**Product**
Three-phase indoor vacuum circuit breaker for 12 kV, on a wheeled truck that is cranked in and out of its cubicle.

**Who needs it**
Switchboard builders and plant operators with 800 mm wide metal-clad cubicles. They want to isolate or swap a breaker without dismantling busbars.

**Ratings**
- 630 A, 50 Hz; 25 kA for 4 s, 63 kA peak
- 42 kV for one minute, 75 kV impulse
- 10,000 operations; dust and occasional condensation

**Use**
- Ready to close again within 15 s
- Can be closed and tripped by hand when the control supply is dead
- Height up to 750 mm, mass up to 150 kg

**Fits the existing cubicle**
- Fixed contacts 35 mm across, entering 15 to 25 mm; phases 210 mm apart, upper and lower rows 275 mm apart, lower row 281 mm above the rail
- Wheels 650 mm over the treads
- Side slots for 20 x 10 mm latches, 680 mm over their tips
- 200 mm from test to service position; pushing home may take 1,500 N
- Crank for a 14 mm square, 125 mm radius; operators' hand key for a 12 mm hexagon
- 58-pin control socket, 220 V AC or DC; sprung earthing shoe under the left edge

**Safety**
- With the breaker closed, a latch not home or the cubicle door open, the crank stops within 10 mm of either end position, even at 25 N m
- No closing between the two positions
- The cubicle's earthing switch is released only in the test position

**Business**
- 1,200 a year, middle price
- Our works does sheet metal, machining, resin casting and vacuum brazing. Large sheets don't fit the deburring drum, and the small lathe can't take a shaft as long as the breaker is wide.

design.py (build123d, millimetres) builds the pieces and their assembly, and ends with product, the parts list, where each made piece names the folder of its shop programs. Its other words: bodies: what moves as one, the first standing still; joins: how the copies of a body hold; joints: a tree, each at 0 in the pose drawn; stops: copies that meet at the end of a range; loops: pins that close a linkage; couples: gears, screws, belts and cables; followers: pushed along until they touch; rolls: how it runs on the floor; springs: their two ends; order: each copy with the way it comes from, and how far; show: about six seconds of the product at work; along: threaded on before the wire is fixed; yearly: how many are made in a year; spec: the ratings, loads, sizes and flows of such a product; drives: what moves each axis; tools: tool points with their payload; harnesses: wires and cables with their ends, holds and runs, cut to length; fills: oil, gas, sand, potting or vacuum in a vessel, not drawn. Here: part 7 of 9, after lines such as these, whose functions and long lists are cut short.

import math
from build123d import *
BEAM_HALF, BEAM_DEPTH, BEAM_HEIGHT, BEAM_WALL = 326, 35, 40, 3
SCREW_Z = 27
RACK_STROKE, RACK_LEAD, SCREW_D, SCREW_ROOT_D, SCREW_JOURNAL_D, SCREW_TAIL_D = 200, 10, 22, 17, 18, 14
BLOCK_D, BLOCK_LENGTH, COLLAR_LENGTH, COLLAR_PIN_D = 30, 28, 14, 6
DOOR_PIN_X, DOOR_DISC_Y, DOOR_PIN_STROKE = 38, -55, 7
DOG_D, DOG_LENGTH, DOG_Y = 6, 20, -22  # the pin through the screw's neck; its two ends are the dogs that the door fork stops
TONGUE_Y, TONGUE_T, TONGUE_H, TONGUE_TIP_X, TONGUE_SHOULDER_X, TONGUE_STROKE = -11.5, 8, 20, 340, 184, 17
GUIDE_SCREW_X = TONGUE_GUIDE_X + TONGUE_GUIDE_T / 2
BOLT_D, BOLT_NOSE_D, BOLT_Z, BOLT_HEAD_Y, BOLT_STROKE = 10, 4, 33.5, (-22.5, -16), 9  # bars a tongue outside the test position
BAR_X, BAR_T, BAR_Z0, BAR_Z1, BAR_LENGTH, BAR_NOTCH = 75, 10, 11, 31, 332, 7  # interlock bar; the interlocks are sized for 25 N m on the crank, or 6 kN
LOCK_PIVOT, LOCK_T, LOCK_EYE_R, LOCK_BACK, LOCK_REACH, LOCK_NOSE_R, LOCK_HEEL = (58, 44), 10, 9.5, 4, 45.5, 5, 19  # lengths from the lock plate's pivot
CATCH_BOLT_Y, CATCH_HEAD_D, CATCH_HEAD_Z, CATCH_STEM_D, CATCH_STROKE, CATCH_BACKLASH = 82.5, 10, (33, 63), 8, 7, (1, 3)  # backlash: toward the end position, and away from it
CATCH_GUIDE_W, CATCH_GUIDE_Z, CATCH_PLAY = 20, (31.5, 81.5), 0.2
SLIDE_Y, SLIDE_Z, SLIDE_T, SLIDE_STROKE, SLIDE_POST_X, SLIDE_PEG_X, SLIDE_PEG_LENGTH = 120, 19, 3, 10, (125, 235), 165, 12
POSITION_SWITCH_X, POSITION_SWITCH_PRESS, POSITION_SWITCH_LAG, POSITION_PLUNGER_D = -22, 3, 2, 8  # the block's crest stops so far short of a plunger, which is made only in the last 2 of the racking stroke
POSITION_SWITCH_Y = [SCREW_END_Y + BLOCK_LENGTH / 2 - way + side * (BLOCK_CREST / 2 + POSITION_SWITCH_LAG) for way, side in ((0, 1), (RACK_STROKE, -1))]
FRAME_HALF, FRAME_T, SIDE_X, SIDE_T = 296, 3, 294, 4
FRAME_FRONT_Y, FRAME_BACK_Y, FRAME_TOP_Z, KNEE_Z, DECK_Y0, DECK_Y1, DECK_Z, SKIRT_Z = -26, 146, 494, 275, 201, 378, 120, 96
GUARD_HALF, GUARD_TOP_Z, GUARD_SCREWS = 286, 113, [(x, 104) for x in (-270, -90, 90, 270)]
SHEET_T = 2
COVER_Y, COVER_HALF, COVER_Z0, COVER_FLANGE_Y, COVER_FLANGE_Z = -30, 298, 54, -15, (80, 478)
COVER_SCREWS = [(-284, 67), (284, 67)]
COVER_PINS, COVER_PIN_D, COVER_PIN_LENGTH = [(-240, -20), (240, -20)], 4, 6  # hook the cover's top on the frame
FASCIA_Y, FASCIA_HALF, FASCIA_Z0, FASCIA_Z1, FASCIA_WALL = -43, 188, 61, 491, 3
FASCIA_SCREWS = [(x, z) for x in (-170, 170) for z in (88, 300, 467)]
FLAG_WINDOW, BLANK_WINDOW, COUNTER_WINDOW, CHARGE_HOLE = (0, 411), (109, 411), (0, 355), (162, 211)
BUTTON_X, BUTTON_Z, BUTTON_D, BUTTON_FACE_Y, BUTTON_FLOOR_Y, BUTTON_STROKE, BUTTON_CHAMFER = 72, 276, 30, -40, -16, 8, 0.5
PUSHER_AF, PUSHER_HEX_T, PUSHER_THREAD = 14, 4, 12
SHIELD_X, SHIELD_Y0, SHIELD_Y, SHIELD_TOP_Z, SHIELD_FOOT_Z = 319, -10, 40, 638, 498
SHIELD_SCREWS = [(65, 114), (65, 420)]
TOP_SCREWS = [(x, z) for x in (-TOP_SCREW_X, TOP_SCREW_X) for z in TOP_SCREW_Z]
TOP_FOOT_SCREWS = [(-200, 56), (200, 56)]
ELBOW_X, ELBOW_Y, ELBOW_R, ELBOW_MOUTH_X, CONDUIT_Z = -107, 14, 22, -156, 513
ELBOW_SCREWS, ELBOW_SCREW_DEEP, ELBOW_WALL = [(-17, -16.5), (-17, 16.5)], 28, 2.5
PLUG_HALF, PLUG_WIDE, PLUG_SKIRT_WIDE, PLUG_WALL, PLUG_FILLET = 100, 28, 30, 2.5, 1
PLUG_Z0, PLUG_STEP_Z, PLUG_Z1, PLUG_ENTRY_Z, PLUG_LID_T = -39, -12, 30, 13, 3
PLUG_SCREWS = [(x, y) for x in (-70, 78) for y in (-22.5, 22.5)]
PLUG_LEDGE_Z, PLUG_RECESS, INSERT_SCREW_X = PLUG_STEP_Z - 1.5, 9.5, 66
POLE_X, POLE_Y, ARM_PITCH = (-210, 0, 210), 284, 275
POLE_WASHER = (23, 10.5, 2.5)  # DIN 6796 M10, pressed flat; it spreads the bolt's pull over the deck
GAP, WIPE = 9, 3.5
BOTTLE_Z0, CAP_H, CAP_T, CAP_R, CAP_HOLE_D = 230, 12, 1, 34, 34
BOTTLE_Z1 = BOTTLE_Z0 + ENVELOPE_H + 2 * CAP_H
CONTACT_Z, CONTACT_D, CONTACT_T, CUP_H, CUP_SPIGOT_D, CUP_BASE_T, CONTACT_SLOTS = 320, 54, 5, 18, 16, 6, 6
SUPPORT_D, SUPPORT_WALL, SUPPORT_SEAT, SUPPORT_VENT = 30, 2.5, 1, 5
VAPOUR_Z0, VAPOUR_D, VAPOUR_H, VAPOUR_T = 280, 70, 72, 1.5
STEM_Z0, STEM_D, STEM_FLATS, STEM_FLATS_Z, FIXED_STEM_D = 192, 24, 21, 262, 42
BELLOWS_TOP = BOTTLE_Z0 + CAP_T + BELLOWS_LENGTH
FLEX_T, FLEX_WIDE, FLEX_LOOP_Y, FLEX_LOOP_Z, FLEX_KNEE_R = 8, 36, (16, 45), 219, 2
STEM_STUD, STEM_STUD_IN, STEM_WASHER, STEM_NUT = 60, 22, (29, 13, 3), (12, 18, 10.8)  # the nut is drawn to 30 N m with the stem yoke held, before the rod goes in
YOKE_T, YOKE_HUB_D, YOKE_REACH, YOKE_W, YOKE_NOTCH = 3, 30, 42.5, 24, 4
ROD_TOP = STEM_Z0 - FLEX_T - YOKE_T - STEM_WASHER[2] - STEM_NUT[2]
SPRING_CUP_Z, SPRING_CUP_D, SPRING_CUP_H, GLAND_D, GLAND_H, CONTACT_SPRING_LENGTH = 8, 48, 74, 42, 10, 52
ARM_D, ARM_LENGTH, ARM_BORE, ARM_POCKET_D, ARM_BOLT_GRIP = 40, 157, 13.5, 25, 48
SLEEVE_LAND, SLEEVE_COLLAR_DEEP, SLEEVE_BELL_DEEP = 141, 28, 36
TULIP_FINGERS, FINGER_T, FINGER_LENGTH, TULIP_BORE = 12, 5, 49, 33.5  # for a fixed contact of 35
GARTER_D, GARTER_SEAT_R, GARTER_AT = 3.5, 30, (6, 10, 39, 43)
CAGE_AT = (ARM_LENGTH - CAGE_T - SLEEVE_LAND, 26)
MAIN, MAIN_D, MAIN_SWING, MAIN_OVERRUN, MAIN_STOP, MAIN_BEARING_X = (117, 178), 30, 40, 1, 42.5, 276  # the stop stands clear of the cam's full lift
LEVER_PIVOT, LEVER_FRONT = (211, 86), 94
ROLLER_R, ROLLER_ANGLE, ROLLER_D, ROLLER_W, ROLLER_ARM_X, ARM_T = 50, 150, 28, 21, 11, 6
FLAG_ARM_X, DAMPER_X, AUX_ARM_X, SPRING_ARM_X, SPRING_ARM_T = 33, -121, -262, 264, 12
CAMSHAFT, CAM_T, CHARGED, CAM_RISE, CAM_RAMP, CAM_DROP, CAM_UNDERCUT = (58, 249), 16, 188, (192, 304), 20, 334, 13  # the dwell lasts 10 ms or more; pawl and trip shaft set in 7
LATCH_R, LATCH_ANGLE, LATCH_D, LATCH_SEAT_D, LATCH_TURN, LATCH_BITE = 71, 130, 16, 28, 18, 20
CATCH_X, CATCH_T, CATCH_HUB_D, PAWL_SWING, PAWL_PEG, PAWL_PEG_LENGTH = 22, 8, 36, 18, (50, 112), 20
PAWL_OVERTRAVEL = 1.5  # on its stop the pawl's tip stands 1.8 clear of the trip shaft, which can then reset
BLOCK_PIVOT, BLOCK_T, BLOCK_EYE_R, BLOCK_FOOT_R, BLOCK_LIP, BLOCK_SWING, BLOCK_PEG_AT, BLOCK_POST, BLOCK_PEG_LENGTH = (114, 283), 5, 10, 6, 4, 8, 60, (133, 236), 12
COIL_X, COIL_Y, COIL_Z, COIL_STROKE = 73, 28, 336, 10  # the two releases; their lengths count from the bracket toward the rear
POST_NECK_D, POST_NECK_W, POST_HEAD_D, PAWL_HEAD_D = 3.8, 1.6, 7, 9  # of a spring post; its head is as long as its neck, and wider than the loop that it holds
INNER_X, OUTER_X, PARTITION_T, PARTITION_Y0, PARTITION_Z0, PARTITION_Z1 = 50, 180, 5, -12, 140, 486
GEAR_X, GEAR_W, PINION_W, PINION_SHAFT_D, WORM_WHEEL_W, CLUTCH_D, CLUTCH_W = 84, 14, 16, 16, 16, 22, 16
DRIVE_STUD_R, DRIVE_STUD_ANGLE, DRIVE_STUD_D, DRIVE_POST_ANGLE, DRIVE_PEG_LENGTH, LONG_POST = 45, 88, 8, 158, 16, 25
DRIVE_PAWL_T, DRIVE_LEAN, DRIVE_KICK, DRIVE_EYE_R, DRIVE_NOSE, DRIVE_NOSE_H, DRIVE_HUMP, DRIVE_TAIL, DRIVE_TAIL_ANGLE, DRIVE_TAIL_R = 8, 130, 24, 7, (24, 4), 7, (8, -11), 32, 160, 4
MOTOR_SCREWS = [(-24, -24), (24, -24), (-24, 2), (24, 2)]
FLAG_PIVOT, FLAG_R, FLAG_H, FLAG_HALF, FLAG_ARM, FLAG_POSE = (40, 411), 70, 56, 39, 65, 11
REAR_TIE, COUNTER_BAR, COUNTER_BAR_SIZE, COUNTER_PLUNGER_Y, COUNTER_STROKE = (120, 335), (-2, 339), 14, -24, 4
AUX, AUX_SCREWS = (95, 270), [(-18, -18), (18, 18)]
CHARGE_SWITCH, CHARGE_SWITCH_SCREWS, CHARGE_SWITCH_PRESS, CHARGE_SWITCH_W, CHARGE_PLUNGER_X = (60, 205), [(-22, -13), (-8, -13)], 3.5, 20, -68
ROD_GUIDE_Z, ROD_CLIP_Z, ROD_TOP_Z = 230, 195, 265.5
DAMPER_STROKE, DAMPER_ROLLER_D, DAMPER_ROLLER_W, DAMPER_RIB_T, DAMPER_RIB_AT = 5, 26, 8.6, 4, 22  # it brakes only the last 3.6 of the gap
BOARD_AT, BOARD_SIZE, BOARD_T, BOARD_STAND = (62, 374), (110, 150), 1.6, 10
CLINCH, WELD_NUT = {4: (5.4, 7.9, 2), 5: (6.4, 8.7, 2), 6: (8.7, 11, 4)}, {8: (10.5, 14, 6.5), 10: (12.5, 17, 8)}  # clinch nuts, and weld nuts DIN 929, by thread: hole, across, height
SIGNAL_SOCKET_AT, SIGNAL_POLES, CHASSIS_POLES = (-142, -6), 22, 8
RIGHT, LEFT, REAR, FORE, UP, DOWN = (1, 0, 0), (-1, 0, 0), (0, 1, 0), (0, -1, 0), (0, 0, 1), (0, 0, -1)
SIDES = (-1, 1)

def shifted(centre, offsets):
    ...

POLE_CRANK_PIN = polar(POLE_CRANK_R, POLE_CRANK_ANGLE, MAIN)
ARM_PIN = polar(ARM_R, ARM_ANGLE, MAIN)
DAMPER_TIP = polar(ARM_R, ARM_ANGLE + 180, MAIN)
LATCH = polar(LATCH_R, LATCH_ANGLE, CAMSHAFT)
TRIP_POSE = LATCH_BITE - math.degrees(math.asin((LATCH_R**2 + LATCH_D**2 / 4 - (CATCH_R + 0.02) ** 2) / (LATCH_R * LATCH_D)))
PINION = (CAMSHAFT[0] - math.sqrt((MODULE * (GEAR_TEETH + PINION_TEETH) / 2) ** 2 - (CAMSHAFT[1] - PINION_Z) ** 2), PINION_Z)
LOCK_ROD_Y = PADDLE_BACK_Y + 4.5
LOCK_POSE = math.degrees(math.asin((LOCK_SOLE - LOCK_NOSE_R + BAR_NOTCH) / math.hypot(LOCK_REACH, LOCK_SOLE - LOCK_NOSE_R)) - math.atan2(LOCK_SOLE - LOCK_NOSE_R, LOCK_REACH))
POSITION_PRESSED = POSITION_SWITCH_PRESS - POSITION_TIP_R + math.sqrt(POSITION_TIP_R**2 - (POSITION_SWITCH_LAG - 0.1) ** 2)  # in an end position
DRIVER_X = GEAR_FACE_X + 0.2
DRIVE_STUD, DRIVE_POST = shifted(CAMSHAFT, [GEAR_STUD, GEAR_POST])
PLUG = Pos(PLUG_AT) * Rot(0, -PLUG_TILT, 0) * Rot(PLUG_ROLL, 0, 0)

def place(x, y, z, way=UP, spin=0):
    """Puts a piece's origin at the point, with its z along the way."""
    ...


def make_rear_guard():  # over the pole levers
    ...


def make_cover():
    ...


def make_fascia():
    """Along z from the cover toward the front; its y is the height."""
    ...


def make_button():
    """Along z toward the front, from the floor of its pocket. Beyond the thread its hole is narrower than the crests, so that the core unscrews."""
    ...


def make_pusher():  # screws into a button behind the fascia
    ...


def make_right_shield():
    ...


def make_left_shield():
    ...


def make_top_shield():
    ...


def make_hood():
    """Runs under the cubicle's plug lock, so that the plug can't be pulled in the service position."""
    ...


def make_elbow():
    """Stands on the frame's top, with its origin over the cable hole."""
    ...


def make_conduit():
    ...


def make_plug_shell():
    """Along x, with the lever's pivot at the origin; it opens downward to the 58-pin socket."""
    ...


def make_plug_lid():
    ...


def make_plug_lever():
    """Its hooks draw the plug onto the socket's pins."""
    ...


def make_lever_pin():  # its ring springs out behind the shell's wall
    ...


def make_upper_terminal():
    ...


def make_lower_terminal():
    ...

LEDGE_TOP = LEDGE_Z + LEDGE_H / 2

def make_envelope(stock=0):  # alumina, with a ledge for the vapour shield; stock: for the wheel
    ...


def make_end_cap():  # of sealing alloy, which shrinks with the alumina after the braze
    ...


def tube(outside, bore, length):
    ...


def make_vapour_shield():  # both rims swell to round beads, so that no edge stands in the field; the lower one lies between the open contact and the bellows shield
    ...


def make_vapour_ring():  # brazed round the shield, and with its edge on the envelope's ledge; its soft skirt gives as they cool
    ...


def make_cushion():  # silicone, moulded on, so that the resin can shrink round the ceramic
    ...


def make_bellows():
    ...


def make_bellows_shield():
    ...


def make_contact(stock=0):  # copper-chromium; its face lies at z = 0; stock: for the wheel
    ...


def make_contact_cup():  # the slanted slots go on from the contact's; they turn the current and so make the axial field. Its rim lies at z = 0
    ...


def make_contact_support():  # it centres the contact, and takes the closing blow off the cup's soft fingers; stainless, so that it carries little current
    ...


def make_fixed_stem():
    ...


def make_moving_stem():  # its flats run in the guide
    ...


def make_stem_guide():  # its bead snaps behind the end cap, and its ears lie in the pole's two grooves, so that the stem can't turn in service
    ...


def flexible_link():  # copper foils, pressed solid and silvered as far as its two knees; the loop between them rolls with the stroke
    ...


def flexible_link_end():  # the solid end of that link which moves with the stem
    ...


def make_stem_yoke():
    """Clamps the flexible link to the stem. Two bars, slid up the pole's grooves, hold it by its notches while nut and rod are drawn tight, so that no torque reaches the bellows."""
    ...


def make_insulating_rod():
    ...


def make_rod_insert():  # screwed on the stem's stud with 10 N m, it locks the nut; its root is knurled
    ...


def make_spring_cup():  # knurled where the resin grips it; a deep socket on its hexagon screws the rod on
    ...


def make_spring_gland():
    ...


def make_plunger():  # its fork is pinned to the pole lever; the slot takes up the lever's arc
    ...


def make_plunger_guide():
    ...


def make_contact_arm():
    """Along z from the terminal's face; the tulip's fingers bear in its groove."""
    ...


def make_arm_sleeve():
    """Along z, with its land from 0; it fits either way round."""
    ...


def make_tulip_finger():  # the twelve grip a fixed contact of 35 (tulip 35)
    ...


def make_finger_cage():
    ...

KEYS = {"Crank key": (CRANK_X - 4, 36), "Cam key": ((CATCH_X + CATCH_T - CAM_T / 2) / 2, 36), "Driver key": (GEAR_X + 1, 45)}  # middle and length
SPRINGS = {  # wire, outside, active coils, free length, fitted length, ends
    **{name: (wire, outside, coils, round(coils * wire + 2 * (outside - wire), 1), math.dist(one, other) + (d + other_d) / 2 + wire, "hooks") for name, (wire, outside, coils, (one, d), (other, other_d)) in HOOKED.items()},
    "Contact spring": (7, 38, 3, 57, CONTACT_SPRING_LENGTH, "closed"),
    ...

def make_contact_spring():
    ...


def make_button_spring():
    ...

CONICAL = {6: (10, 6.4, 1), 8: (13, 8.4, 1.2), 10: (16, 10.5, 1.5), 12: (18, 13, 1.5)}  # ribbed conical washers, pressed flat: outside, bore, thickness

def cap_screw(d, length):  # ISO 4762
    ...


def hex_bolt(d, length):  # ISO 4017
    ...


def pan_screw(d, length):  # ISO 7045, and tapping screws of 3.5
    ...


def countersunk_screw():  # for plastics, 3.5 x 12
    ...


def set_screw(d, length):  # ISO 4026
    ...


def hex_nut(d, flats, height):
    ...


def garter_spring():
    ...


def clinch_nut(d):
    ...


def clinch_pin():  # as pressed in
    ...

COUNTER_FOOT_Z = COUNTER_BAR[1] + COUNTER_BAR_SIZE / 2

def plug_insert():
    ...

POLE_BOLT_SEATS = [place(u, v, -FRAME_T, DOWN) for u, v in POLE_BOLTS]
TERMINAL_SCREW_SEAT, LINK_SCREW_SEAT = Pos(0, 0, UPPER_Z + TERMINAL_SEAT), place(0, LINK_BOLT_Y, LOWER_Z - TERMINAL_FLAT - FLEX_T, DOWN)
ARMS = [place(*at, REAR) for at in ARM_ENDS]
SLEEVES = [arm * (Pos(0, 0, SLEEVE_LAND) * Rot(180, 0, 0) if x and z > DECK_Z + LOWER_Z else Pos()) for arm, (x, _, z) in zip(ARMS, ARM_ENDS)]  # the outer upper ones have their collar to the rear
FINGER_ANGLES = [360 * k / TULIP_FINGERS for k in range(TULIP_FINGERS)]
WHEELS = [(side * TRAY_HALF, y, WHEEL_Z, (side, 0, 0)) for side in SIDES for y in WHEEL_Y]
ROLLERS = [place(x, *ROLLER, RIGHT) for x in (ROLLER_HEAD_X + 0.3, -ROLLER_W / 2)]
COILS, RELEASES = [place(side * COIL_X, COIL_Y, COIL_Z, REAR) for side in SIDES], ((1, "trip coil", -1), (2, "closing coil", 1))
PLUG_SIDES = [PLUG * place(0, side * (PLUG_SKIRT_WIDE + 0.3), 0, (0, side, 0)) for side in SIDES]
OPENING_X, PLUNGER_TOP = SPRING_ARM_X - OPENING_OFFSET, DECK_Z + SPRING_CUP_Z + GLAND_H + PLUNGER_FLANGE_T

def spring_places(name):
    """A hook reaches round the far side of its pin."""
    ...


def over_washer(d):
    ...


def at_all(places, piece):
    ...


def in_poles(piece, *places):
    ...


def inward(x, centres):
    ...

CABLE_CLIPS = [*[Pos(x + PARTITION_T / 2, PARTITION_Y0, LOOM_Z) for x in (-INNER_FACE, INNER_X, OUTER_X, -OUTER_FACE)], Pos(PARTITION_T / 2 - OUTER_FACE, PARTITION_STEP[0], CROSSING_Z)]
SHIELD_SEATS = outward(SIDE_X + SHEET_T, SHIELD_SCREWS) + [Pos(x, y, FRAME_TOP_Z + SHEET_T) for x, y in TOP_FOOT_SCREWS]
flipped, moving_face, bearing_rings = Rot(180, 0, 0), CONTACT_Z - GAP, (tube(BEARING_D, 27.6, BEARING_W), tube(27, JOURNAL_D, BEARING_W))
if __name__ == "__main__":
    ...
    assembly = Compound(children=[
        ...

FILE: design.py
        *in_poles(hex_bolt(10, 20), *[seat * Pos(0, 0, POLE_WASHER[2]) for seat in POLE_BOLT_SEATS]),  # Pole bolt
        *in_poles(make_upper_terminal()),  # Upper terminal
        *in_poles(tube(*CONICAL[10]), TERMINAL_SCREW_SEAT),  # Terminal washer
        *in_poles(cap_screw(10, 40), TERMINAL_SCREW_SEAT * over_washer(10)),  # Terminal screw
        *in_poles(make_lower_terminal()),  # Lower terminal
        *in_poles(make_envelope(), Pos(0, 0, BOTTLE_Z0 + CAP_H)),  # Envelope
        *in_poles(make_cushion(), Pos(0, 0, BOTTLE_Z0 + CAP_H - CAP_T)),  # Cushion
        *in_poles(make_end_cap(), Pos(0, 0, BOTTLE_Z0), Pos(0, 0, BOTTLE_Z1) * flipped),  # End cap
        *in_poles(make_vapour_shield(), Pos(0, 0, VAPOUR_Z0)),  # Vapour shield
        *in_poles(make_vapour_ring(), Pos(0, 0, BOTTLE_Z0 + CAP_H + LEDGE_TOP)),  # Vapour ring
        *in_poles(make_fixed_stem()),  # Fixed stem
        *in_poles(make_moving_stem()),  # Moving stem
        *in_poles(make_contact_cup(), Pos(0, 0, CONTACT_Z + CONTACT_T), Pos(0, 0, moving_face - CONTACT_T) * flipped),  # Contact cup
        *in_poles(make_contact_support(), Pos(0, 0, CONTACT_Z + CONTACT_T - SUPPORT_SEAT), Pos(0, 0, moving_face - CONTACT_T + SUPPORT_SEAT) * flipped),  # Contact support
        *in_poles(make_contact(), Pos(0, 0, CONTACT_Z), Pos(0, 0, moving_face) * flipped),  # Contact
        *in_poles(make_bellows(), Pos(0, 0, BOTTLE_Z0 + CAP_T)),  # Bellows
        *in_poles(make_bellows_shield(), Pos(0, 0, BELLOWS_TOP)),  # Bellows shield
        *in_poles(make_stem_guide(), Pos(0, 0, BOTTLE_Z0)),  # Stem guide
        *in_poles(flexible_link()),  # Flexible link
        *in_poles(flexible_link_end()),  # Flexible link end
        *in_poles(tube(*CONICAL[10]), LINK_SCREW_SEAT),  # Link washer
        *in_poles(cap_screw(10, 25), LINK_SCREW_SEAT * over_washer(10)),  # Link screw
        *in_poles(make_insulating_rod()),  # Insulating rod
        *in_poles(make_rod_insert()),  # Rod insert
        *in_poles(set_screw(12, STEM_STUD), Pos(0, 0, STEM_Z0 + STEM_STUD_IN - STEM_STUD) * flipped),  # Stem stud
        *in_poles(make_stem_yoke(), Pos(0, 0, STEM_Z0 - FLEX_T - YOKE_T)),  # Stem yoke
        *in_poles(tube(*STEM_WASHER), Pos(0, 0, ROD_TOP + STEM_NUT[2])),  # Stem washer
        *in_poles(hex_nut(*STEM_NUT), Pos(0, 0, ROD_TOP)),  # Stem nut
        *in_poles(make_spring_cup()),  # Spring cup
        *in_poles(make_spring_gland(), Pos(0, 0, SPRING_CUP_Z)),  # Spring gland
        *at_all(spring_places("Contact spring"), make_contact_spring()),  # Contact spring
        *in_poles(make_plunger()),  # Plunger
        *in_poles(make_plunger_guide()),  # Plunger guide
        *at_all(ARMS, make_contact_arm()),  # Contact arm
        *at_all([arm * Pos(0, 0, ARM_BOLT_GRIP) for arm in ARMS], tube(*CONICAL[12])),  # Arm washer
        *at_all([arm * Pos(0, 0, ARM_BOLT_GRIP) * over_washer(12) for arm in ARMS], cap_screw(12, 70)),  # Arm screw
        *at_all(SLEEVES, make_arm_sleeve()),  # Arm sleeve
        *at_all([arm * Pos(0, 0, SLEEVE_LAND + at) for at in CAGE_AT for arm in ARMS], make_finger_cage()),  # Finger cage
        *at_all([arm * Rot(0, 0, turn) * Pos(0, 0, SLEEVE_LAND) for arm in ARMS for turn in FINGER_ANGLES], make_tulip_finger()),  # Tulip finger
        *at_all([arm * Pos(0, 0, SLEEVE_LAND + at) for arm in ARMS for at in GARTER_AT], garter_spring()),  # Garter spring
        # covers
        make_cover(),  # Cover-1

        *at_all([place(x, COVER_Y, z, FORE) for x, z in COVER_SCREWS], tube(*CONICAL[6])),  # Cover washer
        *at_all([place(x, COVER_Y, z, FORE) * over_washer(6) for x, z in COVER_SCREWS], pan_screw(6, 12)),  # Cover screw
        *at_all([place(x, COVER_Y + SHEET_T + FRAME_T, z, REAR) for x, z in COVER_SCREWS], clinch_nut(6)),  # Cover nut
        *at_all([place(x, y, FRAME_TOP_Z + SHEET_T, DOWN) for x, y in COVER_PINS], clinch_pin()),  # Cover pin
        place(0, COVER_Y, 0, FORE) * make_fascia(),  # Fascia-1
        *at_all([place(x, COVER_Y + SHEET_T, z, REAR) for x, z in FASCIA_SCREWS], pan_screw(3.5, 9.5)),  # Fascia screw
        place(-BUTTON_X, BUTTON_FLOOR_Y, BUTTON_Z, FORE) * make_button(),  # Trip button-1
        place(BUTTON_X, BUTTON_FLOOR_Y, BUTTON_Z, FORE) * make_button(),  # Close button-1
        *at_all([place(side * BUTTON_X, BUTTON_FLOOR_Y + FASCIA_WALL, BUTTON_Z, REAR) for side in SIDES], make_pusher()),  # Pusher
        *at_all(spring_places("Button spring"), make_button_spring()),  # Button spring
        make_rear_guard(),  # Rear guard-1
        *at_all([place(x, DECK_Y1 + SHEET_T, z, REAR) for x, z in GUARD_SCREWS], pan_screw(5, 8)),  # Guard screw
        *at_all([place(x, DECK_Y1 - FRAME_T, z, FORE) for x, z in GUARD_SCREWS], clinch_nut(5)),  # Guard nut
        make_top_shield(),  # Top shield-1
        make_hood(),  # Hood-1
        make_left_shield(),  # Left shield-1
        make_right_shield(),  # Right shield-1
        *at_all(SHIELD_SEATS, tube(*CONICAL[6])),  # Shield washer
        *at_all([seat * over_washer(6) for seat in SHIELD_SEATS], pan_screw(6, 12)),  # Shield screw
        *at_all(inward(SIDE_X - SIDE_T, SHIELD_SCREWS) + [place(x, y, FRAME_TOP_Z - FRAME_T, DOWN) for x, y in TOP_FOOT_SCREWS], clinch_nut(6)),  # Shield nut
        *at_all([place(x, SHIELD_Y - SHEET_T, z, FORE) for x, z in TOP_SCREWS], pan_screw(5, 8)),  # Top screw
        *at_all([place(x, SHIELD_Y + SHEET_T, z, REAR) for x, z in TOP_SCREWS], clinch_nut(5)),  # Top nut
        # control plug
        Pos(ELBOW_X, ELBOW_Y, FRAME_TOP_Z) * make_elbow(),  # Elbow-1
        *at_all([place(*at, FRAME_TOP_Z - FRAME_T, DOWN) for at in shifted((ELBOW_X, ELBOW_Y), ELBOW_SCREWS)], pan_screw(3.5, 13)),  # Elbow screw
        make_conduit(),  # Conduit-1
        PLUG * make_plug_shell(),  # Plug shell-1
        PLUG * plug_insert(),  # Plug insert-1
        *at_all([PLUG * Pos(side * INSERT_SCREW_X, 0, PLUG_LEDGE_Z) for side in SIDES], pan_screw(3, 8)),  # Insert screw
        PLUG * Pos(0, 0, PLUG_Z1) * make_plug_lid(),  # Plug lid-1
        *at_all([PLUG * Pos(x, y, PLUG_Z1 + PLUG_LID_T) for x, y in PLUG_SCREWS], countersunk_screw()),  # Lid screw
        PLUG * make_plug_lever(),  # Plug lever-1
        *at_all(PLUG_SIDES, make_lever_pin()),  # Lever pin
    ])


# ================================================================ product
def n(name, *numbers):
    """Copies of a piece by their numbers."""
    return [f"{name}-{k}" for k in numbers or (1,)]


def first(name, count):
    return n(name, *range(1, count + 1))


def ones(*names):
    return [f"{name}-1" for name in names]


def made(material, finish, *names, **more):
    return {name: {"folder": name.lower().replace(" ", "_"), "material": material, "finish": finish, **more} for name in names}


def bought(what, *names, **more):
    return {name: {"bought": what, **more} for name in names}


def thread(male, d, pitch, start, end):
    return {"male": male, "d": d, "pitch": pitch, "from": list(start), "to": list(end)}


def joined(how, one, *others):
    return [[one, other, how] for other in others]


def paired(how, these, those):
    return [[one, other, how] for one, other in zip(these, those)]


def hinge(name, on, at, axis=RIGHT, span=None, **more):
    return {"name": name, "type": "hinge", "on": on, "moves": name, "at": list(at), "axis": list(axis), **({"range": list(span)} if span else {}), **more}


def slide(name, on, at, axis, span, **more):
    return {"name": name, "type": "slide", "on": on, "moves": name, "at": list(at), "axis": list(axis), "range": list(span), **more}


def stop(joint, at, one, other):
    return {"joint": joint, "at": at, "between": [one, other]}


def put(copies, way=None, travel=None, **more):
    return {"put": [copies] if isinstance(copies, str) else copies, **({"from": list(way), "travel": travel} if way else {}), **more}


def group(name, *steps):
    return {"group": name, "steps": list(steps)}


GREY, BLACK, ZINC, YELLOW_ZINC, EPOXY = "#7b8a99 paint", "#232326 paint", "zinc steel", "#c9b56a zinc steel", "#8f2a20 plastic"
PLUG_GREY, SHEET, PLATE, TURNED = "#5f7f8f plastic", "steel DC01", "mild steel S235", "free-cutting steel 11SMnPb30"
PIECES = {
    **made(PLATE, BLACK, "Tray", "Tray front", "Tray back", "Catch guide", "Bar guide", "Slide post", "Slide keep", "Nut gusset", "Beam cap"),
    **made("structural steel S355", BLACK, "Beam", "Channel", "Crank boss", "Interlock bar"),
    **made("structural steel S355", "blackened steel", "Earthing slide", "Lock plate"),
    **made(PLATE, "blackened steel", "Tongue", "Tongue nose", "Tongue guide"),
    **made("steel C45", "blackened steel", "Wheel", "Wheel axle", "Door pin", "Tongue bolt"),
    **made("steel C45", ZINC, "Lead screw", "Guide pin", "Link pin", "Arm pin", "Flag pin", "Anchor rod", "Tie rod", "Lock rod", "Plunger", "Rod insert", "Worm", "Link fork", "Block stud", "Closing block", "Pawl stop"),
    **made(TURNED, ZINC, "Screw collar", "Interlock block", "Bolt bush", "Main housing", "Cam housing", "Spring eye", "Latch housing", "Spacer", "Thrust ring", "Pusher", "Spring cup", "Spring gland", "Coil case", "Coil core", "Armature"),
    **made("stainless steel 304", "chrome", "Handle"),
    **made("bronze CuSn12", "bronze", "Lead nut", "Screw bush", "Saddle", "Gear bush", "Pawl bush", "Pinion bush", "Clutch bush", "Worm wheel", "Worm bearing", "Plunger guide"),
    **made(PLATE, GREY, "Frame floor", "Frame band", "Side plate", "Bearing boss", "Deck rib", "Deck web", "Damper rib", "Bulkhead", "Hook box", "Spring lug"),
    **made(SHEET, GREY, "Cover", "Top shield", "Hood", "Left shield", "Right shield", "Rear guard"),
    **made(SHEET, "#19a583 paint", "Flag"),
    **made(SHEET, ZINC, "Loom bracket", "Socket bracket"),
    **made(PLATE, YELLOW_ZINC, "Left shutter bracket", "Right shutter bracket"),
    **made(PLATE, ZINC, "Left partition", "Right partition", "Switch partition", "Motor partition", "Counter bar", "Rod guide", "Flag link", "Switch link", "Coil bracket"),
    **made("structural steel S355", ZINC, "Main shaft", "Pole crank", "Roller arm", "Shaft arm", "Striker arm", "Spring arm", "Pole lever", "Spring crank", "Switch cam", "Backstop housing"),
    **made("alloy steel 42CrMo4", "blackened steel", "Camshaft", "Driver", "Drive stud", "Spring pin", "Catch bolt", "Door fork", "Pinion", "Charging gear"),  # quenched and tempered stock
    **made("case-hardening steel 16MnCr5", "blackened steel", "Cam", "Stop finger", "Pawl", "Drive pawl", "Roller", "Roller pin", "Damper roller", "Crank pin", "Pinion shaft", "Closing shaft", "Trip shaft"),
    **made("spring steel", "blackened steel", *SPRINGS),
    **made("cast epoxy", EPOXY, "Pole body", "Insulating rod"),
    **made("cast epoxy", "#8a2226 plastic", "Arm sleeve"),
    **made("copper ETP", "silver", "Upper terminal", "Lower terminal", "Contact arm", "Tulip finger"),
    **made("copper ETP", "tin", "Earth bar"),
    **made("copper OFHC", "silver", "Fixed stem", "Moving stem"),
    **made("copper OFHC", "copper", "Contact cup", "Vapour shield", "Vapour ring"),
    **made("copper-chromium contact", "copper", "Contact"),
    **made("ceramic Al2O3", "white ceramic", "Envelope"),
    **made("stainless steel 304", "stainless steel", "Stem yoke", "Contact support", "Bellows", "Bellows shield", "Finger cage"),
    **made("nickel alloy Kovar", "steel", "End cap"),
    **made("silicone", "light grey rubber", "Cushion"),
    **made("brass C360", "brass", "Base insert"),
    **made("copper winding", "copper", "Winding"),
    **made("brass C360", "brass", "Stop sleeve"),
    **made("PBT-GF30 V0", "black plastic", "Bobbin"),
    **made("PA6", "white plastic", "Stem guide", "Shaft cap"),
    **made("ABS V0", "#2f86d0 plastic", "Fascia"),
    **made("ABS V0", "#d8284a plastic", "Trip button", folder="button"),
    **made("ABS V0", "#1fb59a plastic", "Close button", folder="button"),
    **made("PA6-GF30 V0", PLUG_GREY, "Plug shell", "Plug lid", "Plug lever"),
    **made("PA6", PLUG_GREY, "Lever pin"),
    **made("PA6-GF30 V0", "#3a3d48 plastic", "Elbow"),
    **made("FR4", "green", "Control board"),
    **bought("ISO4032 M5", "Earth stud nut"),
    **bought("ISO4032 M6", "Earth nut"),
    **bought("ISO4032 M10", "Axle nut"),
    **bought("ISO4032 M12", "Stem nut"),
    **bought("ISO4035 M10", "Coil nut", "Link nut"),
    **{name: {"bought": f"weld nut DIN 929 M{d}", "material": "steel", "finish": finish, "grams": round(d**3 / 100), "threads": [thread(False, d, pitch, (0, 0, 0), (0, 0, WELD_NUT[d][2]))]} for name, d, pitch, finish in (
        ("Weld nut", 10, 1.5, BLACK), ("Bracket nut", 8, 1.25, GREY), ("Partition nut", 8, 1.25, ZINC))},
    **bought("ISO4017 M4x8", "Side screw"),
    **bought("ISO4017 M5x20", "Earth stud"),
    **bought("ISO4017 M6x20", "Earth bolt", finish=YELLOW_ZINC),
    **bought("ISO4017 M8x16", "Bracket bolt", finish=YELLOW_ZINC),
    **bought("ISO4017 M8x16", "Partition bolt", "Damper bolt", "Anchor bolt"),
    **bought("ISO4017 M10x20", "Mount bolt", "Pole bolt"),
    **bought("serrated lock washer DIN 6798 A M5", "Earth lead washer", material="steel", finish=ZINC, grams=0.3),
    **{name: {"bought": f"ribbed conical washer VS M{d}", "material": "steel", "finish": ZINC, "grams": round(d * d / 75, 1)} for name, d in (
        ("Earth nut washer", 6), ("Cover washer", 6), ("Shield washer", 6), ("Mount washer", 10),  # these bite through the paint, and so earth what they hold
        ("Partition washer", 8), ("Terminal washer", 10), ("Link washer", 10), ("Arm washer", 12))},
    **bought("CLINCH M4", "Loom clamp nut"),
    **bought("CLINCH M5", "Top nut", "Guard nut"),
    **bought("CLINCH M6", "Cover nut", "Shield nut"),
    **bought("self-clinching pilot pin 4 x 6, flush head", "Cover pin", material="stainless steel", finish=GREY, grams=0.6),
    **bought("edge clip for a cable tie, for sheet 3 to 6", "Cable clip", material="PA6", finish="black plastic", grams=1.5),
    **bought("screw-on cable tie mount 18 x 12, for M4", "Tie mount", material="PA6", finish="white plastic", grams=1.5),
    **bought("P-clip 16 x 10, polyamide", "Loom clamp", material="PA6", finish="black plastic", grams=1.5),
    **{name: {"bought": f"Mini-Fit Jr. panel housing 2x{poles // 2} with snap ears, 600 V, V0", "material": "PA6", "finish": "white plastic", "grams": poles / 4} for name, poles in (("Signal socket", SIGNAL_POLES), ("Chassis socket", CHASSIS_POLES))},
    **bought("ISO7089 M6", "Earth washer"),
    **bought("ISO7089 M8", "Bracket washer"),
    **bought("large washer ISO 7093 M8", "Crank washer", material="steel", finish=ZINC, grams=6),
    **bought("conical spring washer DIN 6796 M10", "Pole washer", material="spring steel", finish=ZINC, grams=6.5),
    **bought("conical spring washer DIN 6796 M12", "Stem washer", material="spring steel", finish=ZINC, grams=12),
    **bought("ISO4762 M3x20", "Counter screw"),
    **bought("ISO4762 M3x25", "Charge switch screw"),
    **bought("ISO4762 M4x8", "Coil screw"),
    **bought("ISO4762 M4x10", "Position switch screw"),
    **bought("ISO4762 M4x12", "Auxiliary screw", "Rod guide screw"),
    **bought("ISO4762 M5x16", "Worm bearing screw", "Rectifier screw"),
    **bought("ISO4762 M6x12", "Tie screw"),
    **bought("ISO4762 M6x16", "Nut screw", "Saddle screw", "Motor screw", "Block screw"),
    **bought("ISO4762 M10x25", "Link screw"),
    **bought("ISO4762 M10x40", "Terminal screw"),
    **bought("ISO4762 M12x70", "Arm screw"),
    **bought("ISO7380 M4x6", "Wiring bracket screw"),
    **bought("ISO7380 M4x8", "Guide screw", "Beam cap screw", "Tie mount screw"),
    **bought("ISO7380 M5x8", "Channel screw", finish="blackened steel"),
    **bought("ISO7380 M5x16", "Handle screw"),
    **bought("ISO7380 M8x16", "Pawl stop screw", "Crank screw"),
    **bought("ISO7045 M3x6", "Board screw"),
    **bought("ISO7045 M3x8", "Insert screw"),
    **bought("ISO7045 M4x8", "Loom clamp screw"),
    **bought("ISO7045 M5x8", "Top screw", "Guard screw"),
    **bought("ISO7045 M6x12", "Cover screw", "Shield screw"),
    **bought("ISO4026 M5x6", "Set screw"),
    **bought("ISO4026 M10x40", "Link stud"),
    **bought("ISO4026 M12x60", "Stem stud"),
    **bought("ISO2338 4x70", "Coil pin", finish="stainless steel"),  # austenitic, so that it takes no flux
    **bought("TAPPING 3.5x9.5", "Fascia screw"),
    **bought("TAPPING 3.5x13", "Elbow screw", "Plug clamp screw"),
    **bought("WOOD 3.5x12", "Lid screw"),
    **bought("DIN6799 6", "Slide clip", "Door pin clip", "Arm clip", "Rod clip", "Drive clip"),
    **bought("DIN6799 8", "Link clip", "Flag clip", "Block clip"),
    **bought("DIN6799 9", "Roller clip", "Eye clip"),
    **bought("DIN6799 12", "Latch clip", "Pinion clip"),
    **bought("circlip DIN 471 35x1.5", "Gear circlip", material="spring steel", finish="blackened steel", grams=4, flexible=True),
    **bought("circlip DIN 471 48x1.75", "Housing circlip", material="spring steel", finish="blackened steel", grams=8, flexible=True),
    **{name: {"bought": f"grooved pin ISO 8740 {d}x{long}", "material": "steel", "finish": "steel", "grams": round(d * d * long / 162)} for name, d, long in (
        ("Collar pin", COLLAR_PIN_D, 26), ("Dog pin", DOG_D, DOG_LENGTH), ("Pinion pin", 5, 28), ("Shaft stop", 8, 24))},
    **{name: {"bought": f"grooved pin with neck 6x{long}, turned to drawing with a head of {PAWL_HEAD_D if name[:4] == 'Pawl' else POST_HEAD_D}", "material": "steel", "finish": "steel", "grams": round(long / 4.4)} for name, long in (
        ("Slide peg", SLIDE_PEG_LENGTH), ("Pawl peg", PAWL_PEG_LENGTH), ("Pawl post", PAWL_PEG_LENGTH), ("Return post", LONG_POST),
        ("Drive peg", DRIVE_PEG_LENGTH), ("Drive post", LONG_POST), ("Block peg", BLOCK_PEG_LENGTH), ("Block post", PAWL_PEG_LENGTH))},
    **bought("drawn cup needle bearing HK 1622, 16 x 22 x 22", "Needle bearing", material="steel", finish="steel", grams=24),
    **bought("drawn cup needle bearing HK 1212, 12 x 18 x 12", "Eye bearing", material="steel", finish="steel", grams=9),
    **bought("drawn cup needle bearing HK 1210, 12 x 16 x 10", "Roller bearing", material="steel", finish="steel", grams=5),
    **bought("wrapped plain bearing bush ISO 3547, 10 x 12 x 10, steel backed, PTFE lined", "Link bush", material="steel", finish="tin", grams=2.5),
    **bought("wrapped plain bearing bush ISO 3547, 16 x 18 x 20, steel backed, PTFE lined", "Wheel bush", material="steel", finish="tin", grams=8),
    **{name: {"bought": "one-way ball bearing CSK 20 P with keyway, 20 x 47 x 14, 50 N m", "material": "steel", "finish": "steel", "grams": grams} for name, grams in (("Backstop outer ring", 78), ("Backstop inner ring", 32))},
    **bought("BEARING 6004", "Bearing outer ring", "Bearing inner ring"),
    **{name: {"bought": f"parallel key DIN 6885 A 6x6x{long}", "material": "steel", "finish": "steel", "grams": round(0.26 * long)} for name, (_, long) in KEYS.items()},
    **bought("parallel key DIN 6885-3 B 6x4x14", "Backstop key", material="steel", finish="steel", grams=3),
    **bought("drawn cup roller clutch 16 x 22 x 16, 20 N m", "Roller clutch", material="steel", finish="steel", grams=14),
    **bought("garter spring clip 3.5 x 60, stainless", "Garter spring", material="stainless steel", finish="stainless steel", grams=8, flexible=True),
    **bought("hexagon spacer M3 x 10, male and female", "Standoff", material="brass", finish="brass", grams=2,
             threads=[thread(True, 3, 0.5, (0, 0, 0), (0, 0, -PARTITION_T)), thread(False, 3, 0.5, (0, 0, BOARD_STAND), (0, 0, BOARD_STAND - 7))]),
    **{name: {"bought": "flexible copper connector 36 x 8, laminated foil, silvered ends, 630 A", "material": "copper", "finish": "silver", "grams": grams} for name, grams in (("Flexible link", 342), ("Flexible link end", 68))},
    **bought("polyester insulating tape, class F, 5 kV, eight layers", "Coil wrap", material="PET", finish="yellow plastic", grams=4),
    **bought("bridge rectifier KBPC2510, 1000 V 25 A, insulated metal case", "Rectifier", material="aluminium", finish="aluminium", grams=30),
    **bought("grommet 28 x 23, for sheet 3", "Grommet", material="rubber", finish="black rubber", grams=2.5),
    **bought("grommet 14 x 8, for sheet 5", "Partition grommet", material="rubber", finish="black rubber", grams=1.5),
    **bought("corrugated conduit hose 28.5, polyamide", "Conduit", material="PA6", finish="#4b505e plastic", grams=70, flexible=True),
    **bought("58-pin plug insert 250 V 10 A, solder cups", "Plug insert", material="PBT", finish="black plastic", grams=150,
             threads=[thread(False, 3, 0.5, (side * INSERT_SCREW_X, 0, PLUG_LEDGE_Z - PLUG_WALL), (side * INSERT_SCREW_X, 0, PLUG_LEDGE_Z - PLUG_WALL - 8)) for side in SIDES]),
    **bought("worm gear motor 220 V DC 70 W, 20 rpm, 20 N m, hollow shaft, suppressed by chokes and capacitors, with leads", "Motor", material="steel", finish="black paint", grams=1900,
             threads=[thread(False, 6, 1, (0, *at), (14, *at)) for at in MOTOR_SCREWS]),
    **bought("worm gear motor 220 V DC 70 W, 20 rpm, 20 N m, hollow shaft, suppressed by chokes and capacitors, with leads", "Motor hub", material="steel", finish="steel", grams=150),
    **bought("limit switch 250 V 10 A, sprung plunger, 2 separate make contacts, tabs 4.8", "Position switch", material="PBT", finish="black plastic", grams=30),
    **bought("limit switch 250 V 10 A, sprung plunger, 2 separate make contacts, tabs 4.8", "Position plunger", material="steel", finish="steel", grams=8),
    **bought("microswitch block 250 V 10 A, 4 changeover contacts, tabs 2.8", "Charge switch", material="PBT", finish="black plastic", grams=25),
    **bought("microswitch block 250 V 10 A, 4 changeover contacts, tabs 2.8", "Charge plunger", material="POM", finish="red plastic", grams=1),
    **bought("rotary auxiliary switch 250 V 10 A, 5 make and 5 break, tabs 4.8", "Auxiliary switch", material="PC", finish="light grey plastic", grams=220,
             threads=[thread(False, 4, 0.7, (0, *at), (-9, *at)) for at in AUX_SCREWS]),
    **bought("rotary auxiliary switch 250 V 10 A, 5 make and 5 break, tabs 4.8", "Auxiliary rotor", material="steel", finish=ZINC, grams=60),
    **bought("mechanical stroke counter, 5 digits", "Counter", material="ABS", finish="black plastic", grams=35,
             threads=[thread(False, 3, 0.5, (side * 10, COUNTER_BAR[0], COUNTER_FOOT_Z), (side * 10, COUNTER_BAR[0], COUNTER_FOOT_Z + 8)) for side in SIDES]),
    **bought("mechanical stroke counter, 5 digits", "Counter plunger", material="steel", finish="steel", grams=5),
    **bought("oil damper 34 x 100, stroke 5, 30 J", "Damper", material="steel", finish=ZINC, grams=480, threads=[thread(False, 8, 1.25, (0, 0, 0), (0, 0, 14))]),
    **bought("oil damper 34 x 100, stroke 5, 30 J", "Damper rod", material="steel", finish="steel", grams=80),
}
for name, planned in {  # threads between two made pieces
    "Spring cup": thread(False, GLAND_D, 1.5, (0, 0, SPRING_CUP_Z), (0, 0, SPRING_CUP_Z + GLAND_H + 3)),
    "Spring gland": thread(True, GLAND_D, 1.5, (0, 0, 0), (0, 0, GLAND_H)),
    **dict.fromkeys(("Trip button", "Close button"), thread(False, 5, 0.8, (0, 0, 1.5 - FASCIA_WALL), (0, 0, PUSHER_THREAD - 1.5))),
    "Pusher": thread(True, 5, 0.8, (0, 0, -1.2), (0, 0, -PUSHER_THREAD)),
}.items():
    PIECES[name]["threads"] = [planned]

PHASES, ROLLER_BODIES = (1, 2, 3), ("pawl roller", "cam roller")
BODIES = {
    "truck": [],
    "beam": ones("Beam", "Interlock bar", "Channel", "Crank boss") + first("Screw bush", 2) + first("Bolt bush", 2) + first("Tongue guide", 2) + first("Beam cap", 2) + first("Guide screw", 2) + first("Beam cap screw", 2) + first("Channel screw", 2),
    "racking screw": ones("Lead screw", "Interlock block", "Screw collar", "Dog pin") + first("Collar pin", 2),
    "left tongue": ones("Tongue", "Tongue nose", "Handle") + n("Handle screw", 1, 2),
    "right tongue": ["Tongue-2", "Tongue nose-2", "Handle-2"] + n("Handle screw", 3, 4),
    "left bolt": n("Tongue bolt", 1),
    "right bolt": n("Tongue bolt", 2),
    "door pin": ones("Door pin", "Door pin clip", "Door fork"),
    **{f"wheel {k}": n("Wheel", k) + n("Wheel bush", k) for k in range(1, 5)},
    "earthing slide": ones("Earthing slide", "Slide peg"),
    "lock plate": ones("Lock plate"),
    "lock rod": ones("Lock rod", "Rod clip"),
    "catch bolt": ["Catch bolt-1", "Rod clip-2"],
    "test switch": n("Position plunger", 1),
    "service switch": n("Position plunger", 2),
    "camshaft": ones("Camshaft", "Cam", "Stop finger", "Switch cam", "Spring crank", "Crank washer", "Crank screw", "Driver", "Set screw", "Gear circlip", "Backstop inner ring", "Backstop key", *KEYS) + first("Spacer", 3) + n("Bearing inner ring", 3)
    + [copy for name in ("Thrust ring", "Crank pin", "Spring eye", "Eye bearing", "Eye clip") for copy in first(name, 2)],  # the eyes turn on their pins
    "charging gear": ones("Charging gear", "Gear bush", "Drive stud", "Drive clip", "Drive post"),
    "drive pawl": ones("Drive pawl", "Drive peg"),
    "pinion": ones("Pinion shaft", "Pinion", "Pinion pin", "Motor hub") + first("Pinion clip", 3) + n("Roller clutch", 2),  # hub and clutch stand still while the key turns the shaft
    "worm wheel": ones("Worm wheel", "Roller clutch", "Clutch bush"),
    "charging worm": ones("Worm"),
    "charge switch": ones("Charge plunger"),
    "main shaft": ones("Main shaft", "Spring arm", "Roller pin", "Roller clip", "Damper roller") + first("Pole crank", 3) + first("Link bush", 3) + first("Roller arm", 2) + first("Shaft arm", 2) + first("Striker arm", 3)
    + ["Spring pin-1", "Link pin-14", "Link clip-14"] + n("Bearing inner ring", 1, 2),  # the damper's roller turns on its pin
    **{body: n("Roller", k) + n("Roller bearing", 2 * k - 1, 2 * k) for k, body in enumerate(ROLLER_BODIES, 1)},
    **{f"link {k}": n("Link fork", 2 * k - 1, 2 * k) + n("Link nut", 2 * k - 1, 2 * k) + n("Link stud", k) + n("Link pin", k, k + 3) + n("Link clip", k, k + 3) for k in PHASES},
    **{f"lever {k}": n("Pole lever", k) + n("Link bush", k + 3, k + 6, k + 9) + n("Link pin", k + 9) + n("Link clip", k + 9) for k in PHASES},
    **{f"plunger {k}": n("Plunger", k) for k in PHASES},
    **{f"contact {k}": [f"{name}-{k}" for name in ("Moving stem", "Bellows shield", "Insulating rod", "Rod insert", "Stem stud", "Flexible link end", "Stem yoke", "Stem washer", "Stem nut", "Spring cup", "Spring gland")]
       + [f"{name}-{k + 3}" for name in ("Contact cup", "Contact support", "Contact")] for k in PHASES},
    "pawl": ones("Pawl", "Pawl bush", "Pawl peg"),
    "trip shaft": ones("Trip shaft", "Latch clip"),
    "closing shaft": ["Closing shaft-1", "Latch clip-2"],
    "closing block": ones("Closing block", "Block peg"),
    "trip button": ones("Trip button", "Pusher"),
    "close button": ["Close button-1", "Pusher-2"],
    **{body: n("Armature", k) + n("Coil pin", k) + n("Stop sleeve", k) for k, body, _ in RELEASES},
    "damper": ones("Damper rod"),
    "flag link": ones("Flag link", "Flag pin", "Arm pin") + n("Arm clip", 1, 4),
    "flag": ones("Flag"),
    "counter": ones("Counter plunger"),
    "switch link": ones("Switch link") + n("Arm pin", 2, 3) + n("Arm clip", 2, 3),
    "auxiliary switch": ones("Auxiliary rotor"),
    "plug lever": ones("Plug lever"),
}

# Threads of the drive and the rods that have no ribbed washer are set with medium thread-locking compound.
JOINS = [
    *joined("weld", "Tray-1", *ones("Tray front", "Tray back", "Slide keep"), *first("Nut gusset", 2), *first("Bar guide", 2), *first("Slide post", 2), *first("Weld nut", 4)),
    *[join for guide in first("Bar guide", 2) for join in joined("weld", guide, "Tray front-1", "Catch guide-1")],
    *joined("weld", "Bar guide-2", "Slide keep-1"),
    *joined("weld", "Beam-1", "Interlock bar-1", "Channel-1"),
    *joined("weld", "Channel-1", "Crank boss-1"),
    *paired("weld", first("Tongue", 2), first("Tongue nose", 2)),
    *paired("press", first("Wheel", 4), first("Wheel bush", 4)),
    *joined("press", "Beam-1", *first("Screw bush", 2), *first("Bolt bush", 2)),
    *joined("press", "Lead screw-1", "Dog pin-1", *first("Collar pin", 2)),
    *joined("press", "Door pin-1", "Door fork-1"),
    *joined("press", "Earthing slide-1", "Slide peg-1"),
    *[join for sheet in ones("Frame floor", "Frame band") for join in joined("weld", sheet, *first("Side plate", 2), *first("Deck rib", 6), *first("Deck web", 4))],
    *joined("weld", "Frame band-1", "Spring lug-1"),
    *[join for sheet in ones("Frame floor", "Bulkhead") for join in joined("weld", sheet, *first("Damper rib", 2))],
    *paired("weld", first("Bracket nut", 4), n("Side plate", 1, 1, 2, 2)),
    *[join for k, what in enumerate(("Left", "Switch", "Right", "Motor")) for join in joined("weld", f"{what} partition-1", *n("Partition nut", 2 * k + 1, 2 * k + 2))],
    *joined("weld", "Bulkhead-1", "Frame floor-1", *first("Side plate", 2), *first("Deck rib", 6), *first("Deck web", 4)),
    *paired("weld", first("Hook box", 2), first("Side plate", 2)),
    *paired("weld", first("Bearing boss", 2), first("Side plate", 2)),
    *joined("weld", "Left partition-1", "Backstop housing-1"),
    *joined("weld", "Top shield-1", "Hood-1"),  # spot welds
    *joined("weld", "Main shaft-1", "Spring arm-1", *first("Pole crank", 3), *first("Roller arm", 2), *first("Shaft arm", 2), *first("Striker arm", 3)),
    *paired("press", first("Crank pin", 2) + first("Spring pin", 2), ones("Spring crank", "Driver", "Spring arm", "Spring lug")),
    *paired("press", first("Main housing", 2) * 2 + ones("Cam housing"), first("Side plate", 2) + first("Bearing boss", 2) + ones("Right partition")),
    *paired("press", first("Link bush", 12), first("Pole crank", 3) + first("Pole lever", 3) * 3),
    *paired("press", first("Roller bearing", 4), n("Roller", 1, 1, 2, 2)),
    *paired("press", first("Bearing outer ring", 3) + ones("Backstop outer ring"), first("Main housing", 2) + ones("Cam housing", "Backstop housing")),
    *paired("press", first("Eye bearing", 2), first("Spring eye", 2)),
    *paired("press", first("Bearing inner ring", 3), ones("Main shaft", "Main shaft", "Camshaft")),
    *paired("snap", first("Shaft cap", 2), first("Main housing", 2)),
    *joined("press", "Left partition-1", *ones("Latch housing", "Return post", "Pawl post")),
    *joined("press", "Right partition-1", "Latch housing-2", "Return post-2", *ones("Pinion bush", "Shaft stop", "Block post")),
    *paired("press", first("Needle bearing", 2), first("Latch housing", 2)),
    *joined("press", "Charging gear-1", *ones("Gear bush", "Drive stud", "Drive post")),
    *joined("press", "Motor partition-1", "Pinion bush-2"),
    *joined("press", "Pawl-1", "Pawl bush-1"),
    *paired("press", ones("Pawl", "Drive pawl", "Closing block"), ones("Pawl peg", "Drive peg", "Block peg")),
    *paired("press", first("Coil core", 2) + first("Coil pin", 2), first("Coil case", 2) + first("Armature", 2)),
    *paired("glue", first("Winding", 2), first("Bobbin", 2)),  # varnish
    *paired("glue", first("Coil wrap", 2), first("Winding", 2)),
    *paired("glue", first("Stop sleeve", 2), first("Coil pin", 2)),  # retaining compound
    *joined("press", "Pinion shaft-1", "Pinion pin-1"),
    *paired("press", first("Roller clutch", 2), ones("Worm wheel", "Motor hub")),
    *joined("press", "Worm wheel-1", "Clutch bush-1"),
    *joined("press", "Frame band-1", *first("Plunger guide", 3)),
    *joined("press", "Top shield-1", *first("Top nut", 4)),
    *joined("press", "Frame floor-1", *first("Cover nut", 2)),
    *joined("press", "Frame band-1", *n("Shield nut", 5, 6), *first("Guard nut", len(GUARD_SCREWS))),
    *paired("press", first("Shield nut", 4), n("Side plate", 1, 1, 2, 2)),
    *joined("press", "Cover-1", *first("Cover pin", 2)),
    *paired("clamp", first("Cable clip", len(CABLE_CLIPS)), ones("Left partition", "Right partition", "Motor partition", "Switch partition", "Switch partition")),
    *paired("snap", ones("Signal socket", "Chassis socket"), ones("Loom bracket", "Socket bracket")),
    *joined("press", "Loom bracket-1", "Loom clamp nut-1"),
    *joined("press", "Plug shell-1", *first("Lever pin", 2)),
    *joined("snap", "Conduit-1", "Elbow-1", "Plug shell-1"),
]
for k in PHASES:
    JOINS += [
        *joined("braze", f"Envelope-{k}", *n("End cap", k, k + 3)),
        *joined("braze", f"Vapour ring-{k}", f"Vapour shield-{k}", f"Envelope-{k}"),
        *paired("braze", n("Contact support", k, k + 3), n("Contact cup", k, k + 3)),
        *joined("braze", f"Bellows-{k}", f"End cap-{k}"),  # its top is brazed to the moving end too, which stands under "springs"
        *joined("braze", f"Fixed stem-{k}", f"End cap-{k + 3}", f"Contact cup-{k}"),
        *joined("braze", f"Moving stem-{k}", f"Bellows shield-{k}", f"Contact cup-{k + 3}"),
        *paired("braze", n("Contact", k, k + 3), n("Contact cup", k, k + 3)),
        *joined("snap", f"Stem guide-{k}", f"End cap-{k}"),
        *joined("overmould", f"Cushion-{k}", f"Envelope-{k}", *n("End cap", k, k + 3)),
        *joined("overmould", f"Pole body-{k}", f"Cushion-{k}", f"End cap-{k + 3}", f"Fixed stem-{k}", f"Upper terminal-{k}", f"Lower terminal-{k}", *n("Base insert", *range(k, 13, 3))),
        *joined("overmould", f"Insulating rod-{k}", f"Rod insert-{k}", f"Spring cup-{k}"),
    ]
TULIPS = [(n("Tulip finger", *range(k * TULIP_FINGERS + 1, (k + 1) * TULIP_FINGERS + 1)), n("Garter spring", *range(k * len(GARTER_AT) + 1, (k + 1) * len(GARTER_AT) + 1))) for k in range(len(ARMS))]
JOINS += [[garter, finger, "clamp"] for fingers, garters in TULIPS for garter in garters for finger in fingers]  # the fingers rock open on the fixed contact

RACK_TURN = 360 * RACK_STROKE / RACK_LEAD
BUTTONS = (("trip", -1), ("close", 1))
CAM_FREE = {"close button": BUTTON_STROKE, "main shaft": MAIN_SWING + MAIN_OVERRUN}
JOINTS = [
    {**slide("racking", "truck", (0, 0, SCREW_Z), FORE, (0, RACK_STROKE), after={"door pin": DOOR_PIN_STROKE}), "moves": "beam"},  # in the cubicle the beam stands and the truck moves

    hinge("racking screw", "beam", (0, -BEAM_DEPTH / 2, SCREW_Z), REAR, (0, RACK_TURN), after={"door pin": DOOR_PIN_STROKE}),
    *[slide(f"{what} tongue", "beam", (side * BEAM_HALF, TONGUE_Y, SCREW_Z), (-side, 0, 0), (0, TONGUE_STROKE)) for what, side in (("left", -1), ("right", 1))],
    *[slide(f"{what} bolt", "beam", (side * GUIDE_SCREW_X, TONGUE_Y, BOLT_Z), REAR, (0, BOLT_STROKE)) for what, side in (("left", -1), ("right", 1))],
    slide("door pin", "beam", (DOOR_PIN_X, -BEAM_DEPTH, SCREW_Z), REAR, (0, DOOR_PIN_STROKE)),
    *[hinge(f"wheel {k + 1}", "truck", at[:3]) for k, at in enumerate(WHEELS)],
    slide("earthing slide", "truck", (SLIDE_PEG_X, SLIDE_Y, SLIDE_Z), LEFT, (0, SLIDE_STROKE)),
    hinge("lock plate", "truck", (BAR_X, *LOCK_PIVOT), LEFT, (0, LOCK_POSE + 0.5)),
    slide("lock rod", "truck", (BAR_X, LOCK_ROD_Y, ROD_GUIDE_Z), UP, (0, BAR_NOTCH + 0.5)),
    slide("catch bolt", "truck", (BAR_X, CATCH_BOLT_Y, CATCH_GUIDE_Z[1]), DOWN, (0, CATCH_HEAD_Z[0] - BAR_Z1 + BAR_NOTCH)),
    slide("test switch", "truck", (POSITION_SWITCH_X, POSITION_SWITCH_Y[0], SCREW_Z), LEFT, (-POSITION_PRESSED, 1)),
    slide("service switch", "truck", (POSITION_SWITCH_X, POSITION_SWITCH_Y[1], SCREW_Z), LEFT, (0, POSITION_SWITCH_PRESS + 1)),
    hinge("charging gear", "truck", (GEAR_X, *CAMSHAFT), after=CAM_FREE),
    hinge("camshaft", "charging gear", (GEAR_X, *CAMSHAFT), after=CAM_FREE),  # it runs in the frame's bearings and carries the gear, whose pawl takes it along; its springs run it ahead to close
    hinge("drive pawl", "charging gear", (DRIVER_X, *DRIVE_STUD), span=(-DRIVE_KICK, 0)),
    hinge("pinion", "truck", (GEAR_X, *PINION)),
    hinge("worm wheel", "truck", (CHARGE_HOLE[0], *PINION)),
    hinge("charging worm", "truck", (CHARGE_HOLE[0], PINION[0], CHARGE_HOLE[1]), REAR),
    slide("charge switch", "truck", (CHARGE_PLUNGER_X, *CHARGE_SWITCH), DOWN, (0, CHARGE_SWITCH_PRESS + 1)),
    hinge("main shaft", "truck", (0, *MAIN), span=(0, MAIN_STOP), after={"trip button": BUTTON_STROKE}),
    *[hinge(body, "main shaft", (roller * Pos(0, 0, ROLLER_W / 2)).position) for body, roller in zip(ROLLER_BODIES, ROLLERS)],
    *[hinge(f"link {k}", "main shaft", (x, *POLE_CRANK_PIN)) for k, x in zip(PHASES, POLE_X)],
    *[hinge(f"lever {k}", "truck", (x, *LEVER_PIVOT)) for k, x in zip(PHASES, POLE_X)],
    *[slide(f"plunger {k}", "truck", (x, POLE_Y, DECK_Z), UP, (0, GAP + WIPE + 0.5)) for k, x in zip(PHASES, POLE_X)],
    *[slide(f"contact {k}", f"plunger {k}", (x, POLE_Y, PLUNGER_TOP), UP, (-WIPE - 0.5, 0)) for k, x in zip(PHASES, POLE_X)],
    hinge("pawl", "truck", (-CATCH_X, *CAMSHAFT), span=(-PAWL_SWING - PAWL_OVERTRAVEL, 0)),
    hinge("trip shaft", "truck", (-INNER_X, *LATCH), span=(-TRIP_POSE, LATCH_TURN - TRIP_POSE)),
    hinge("closing shaft", "truck", (INNER_X, *LATCH), span=(0, LATCH_TURN)),
    hinge("closing block", "truck", (BAR_X, *BLOCK_PIVOT), span=(0, BLOCK_SWING)),
    *[slide(f"{what} button", "truck", (side * BUTTON_X, BUTTON_FLOOR_Y, BUTTON_Z), REAR, (0, BUTTON_STROKE)) for what, side in BUTTONS],
    *[slide(body, "truck", (side * COIL_X, COIL_Y, COIL_Z), FORE, (0, COIL_STROKE)) for _, body, side in RELEASES],
    slide("damper", "truck", (DAMPER_X, DAMPER_TIP[0], DECK_Z), UP, (0, DAMPER_STROKE)),
    hinge("flag link", "main shaft", (FLAG_HALF, *ARM_PIN)),
    hinge("flag", "truck", (0, *FLAG_PIVOT)),
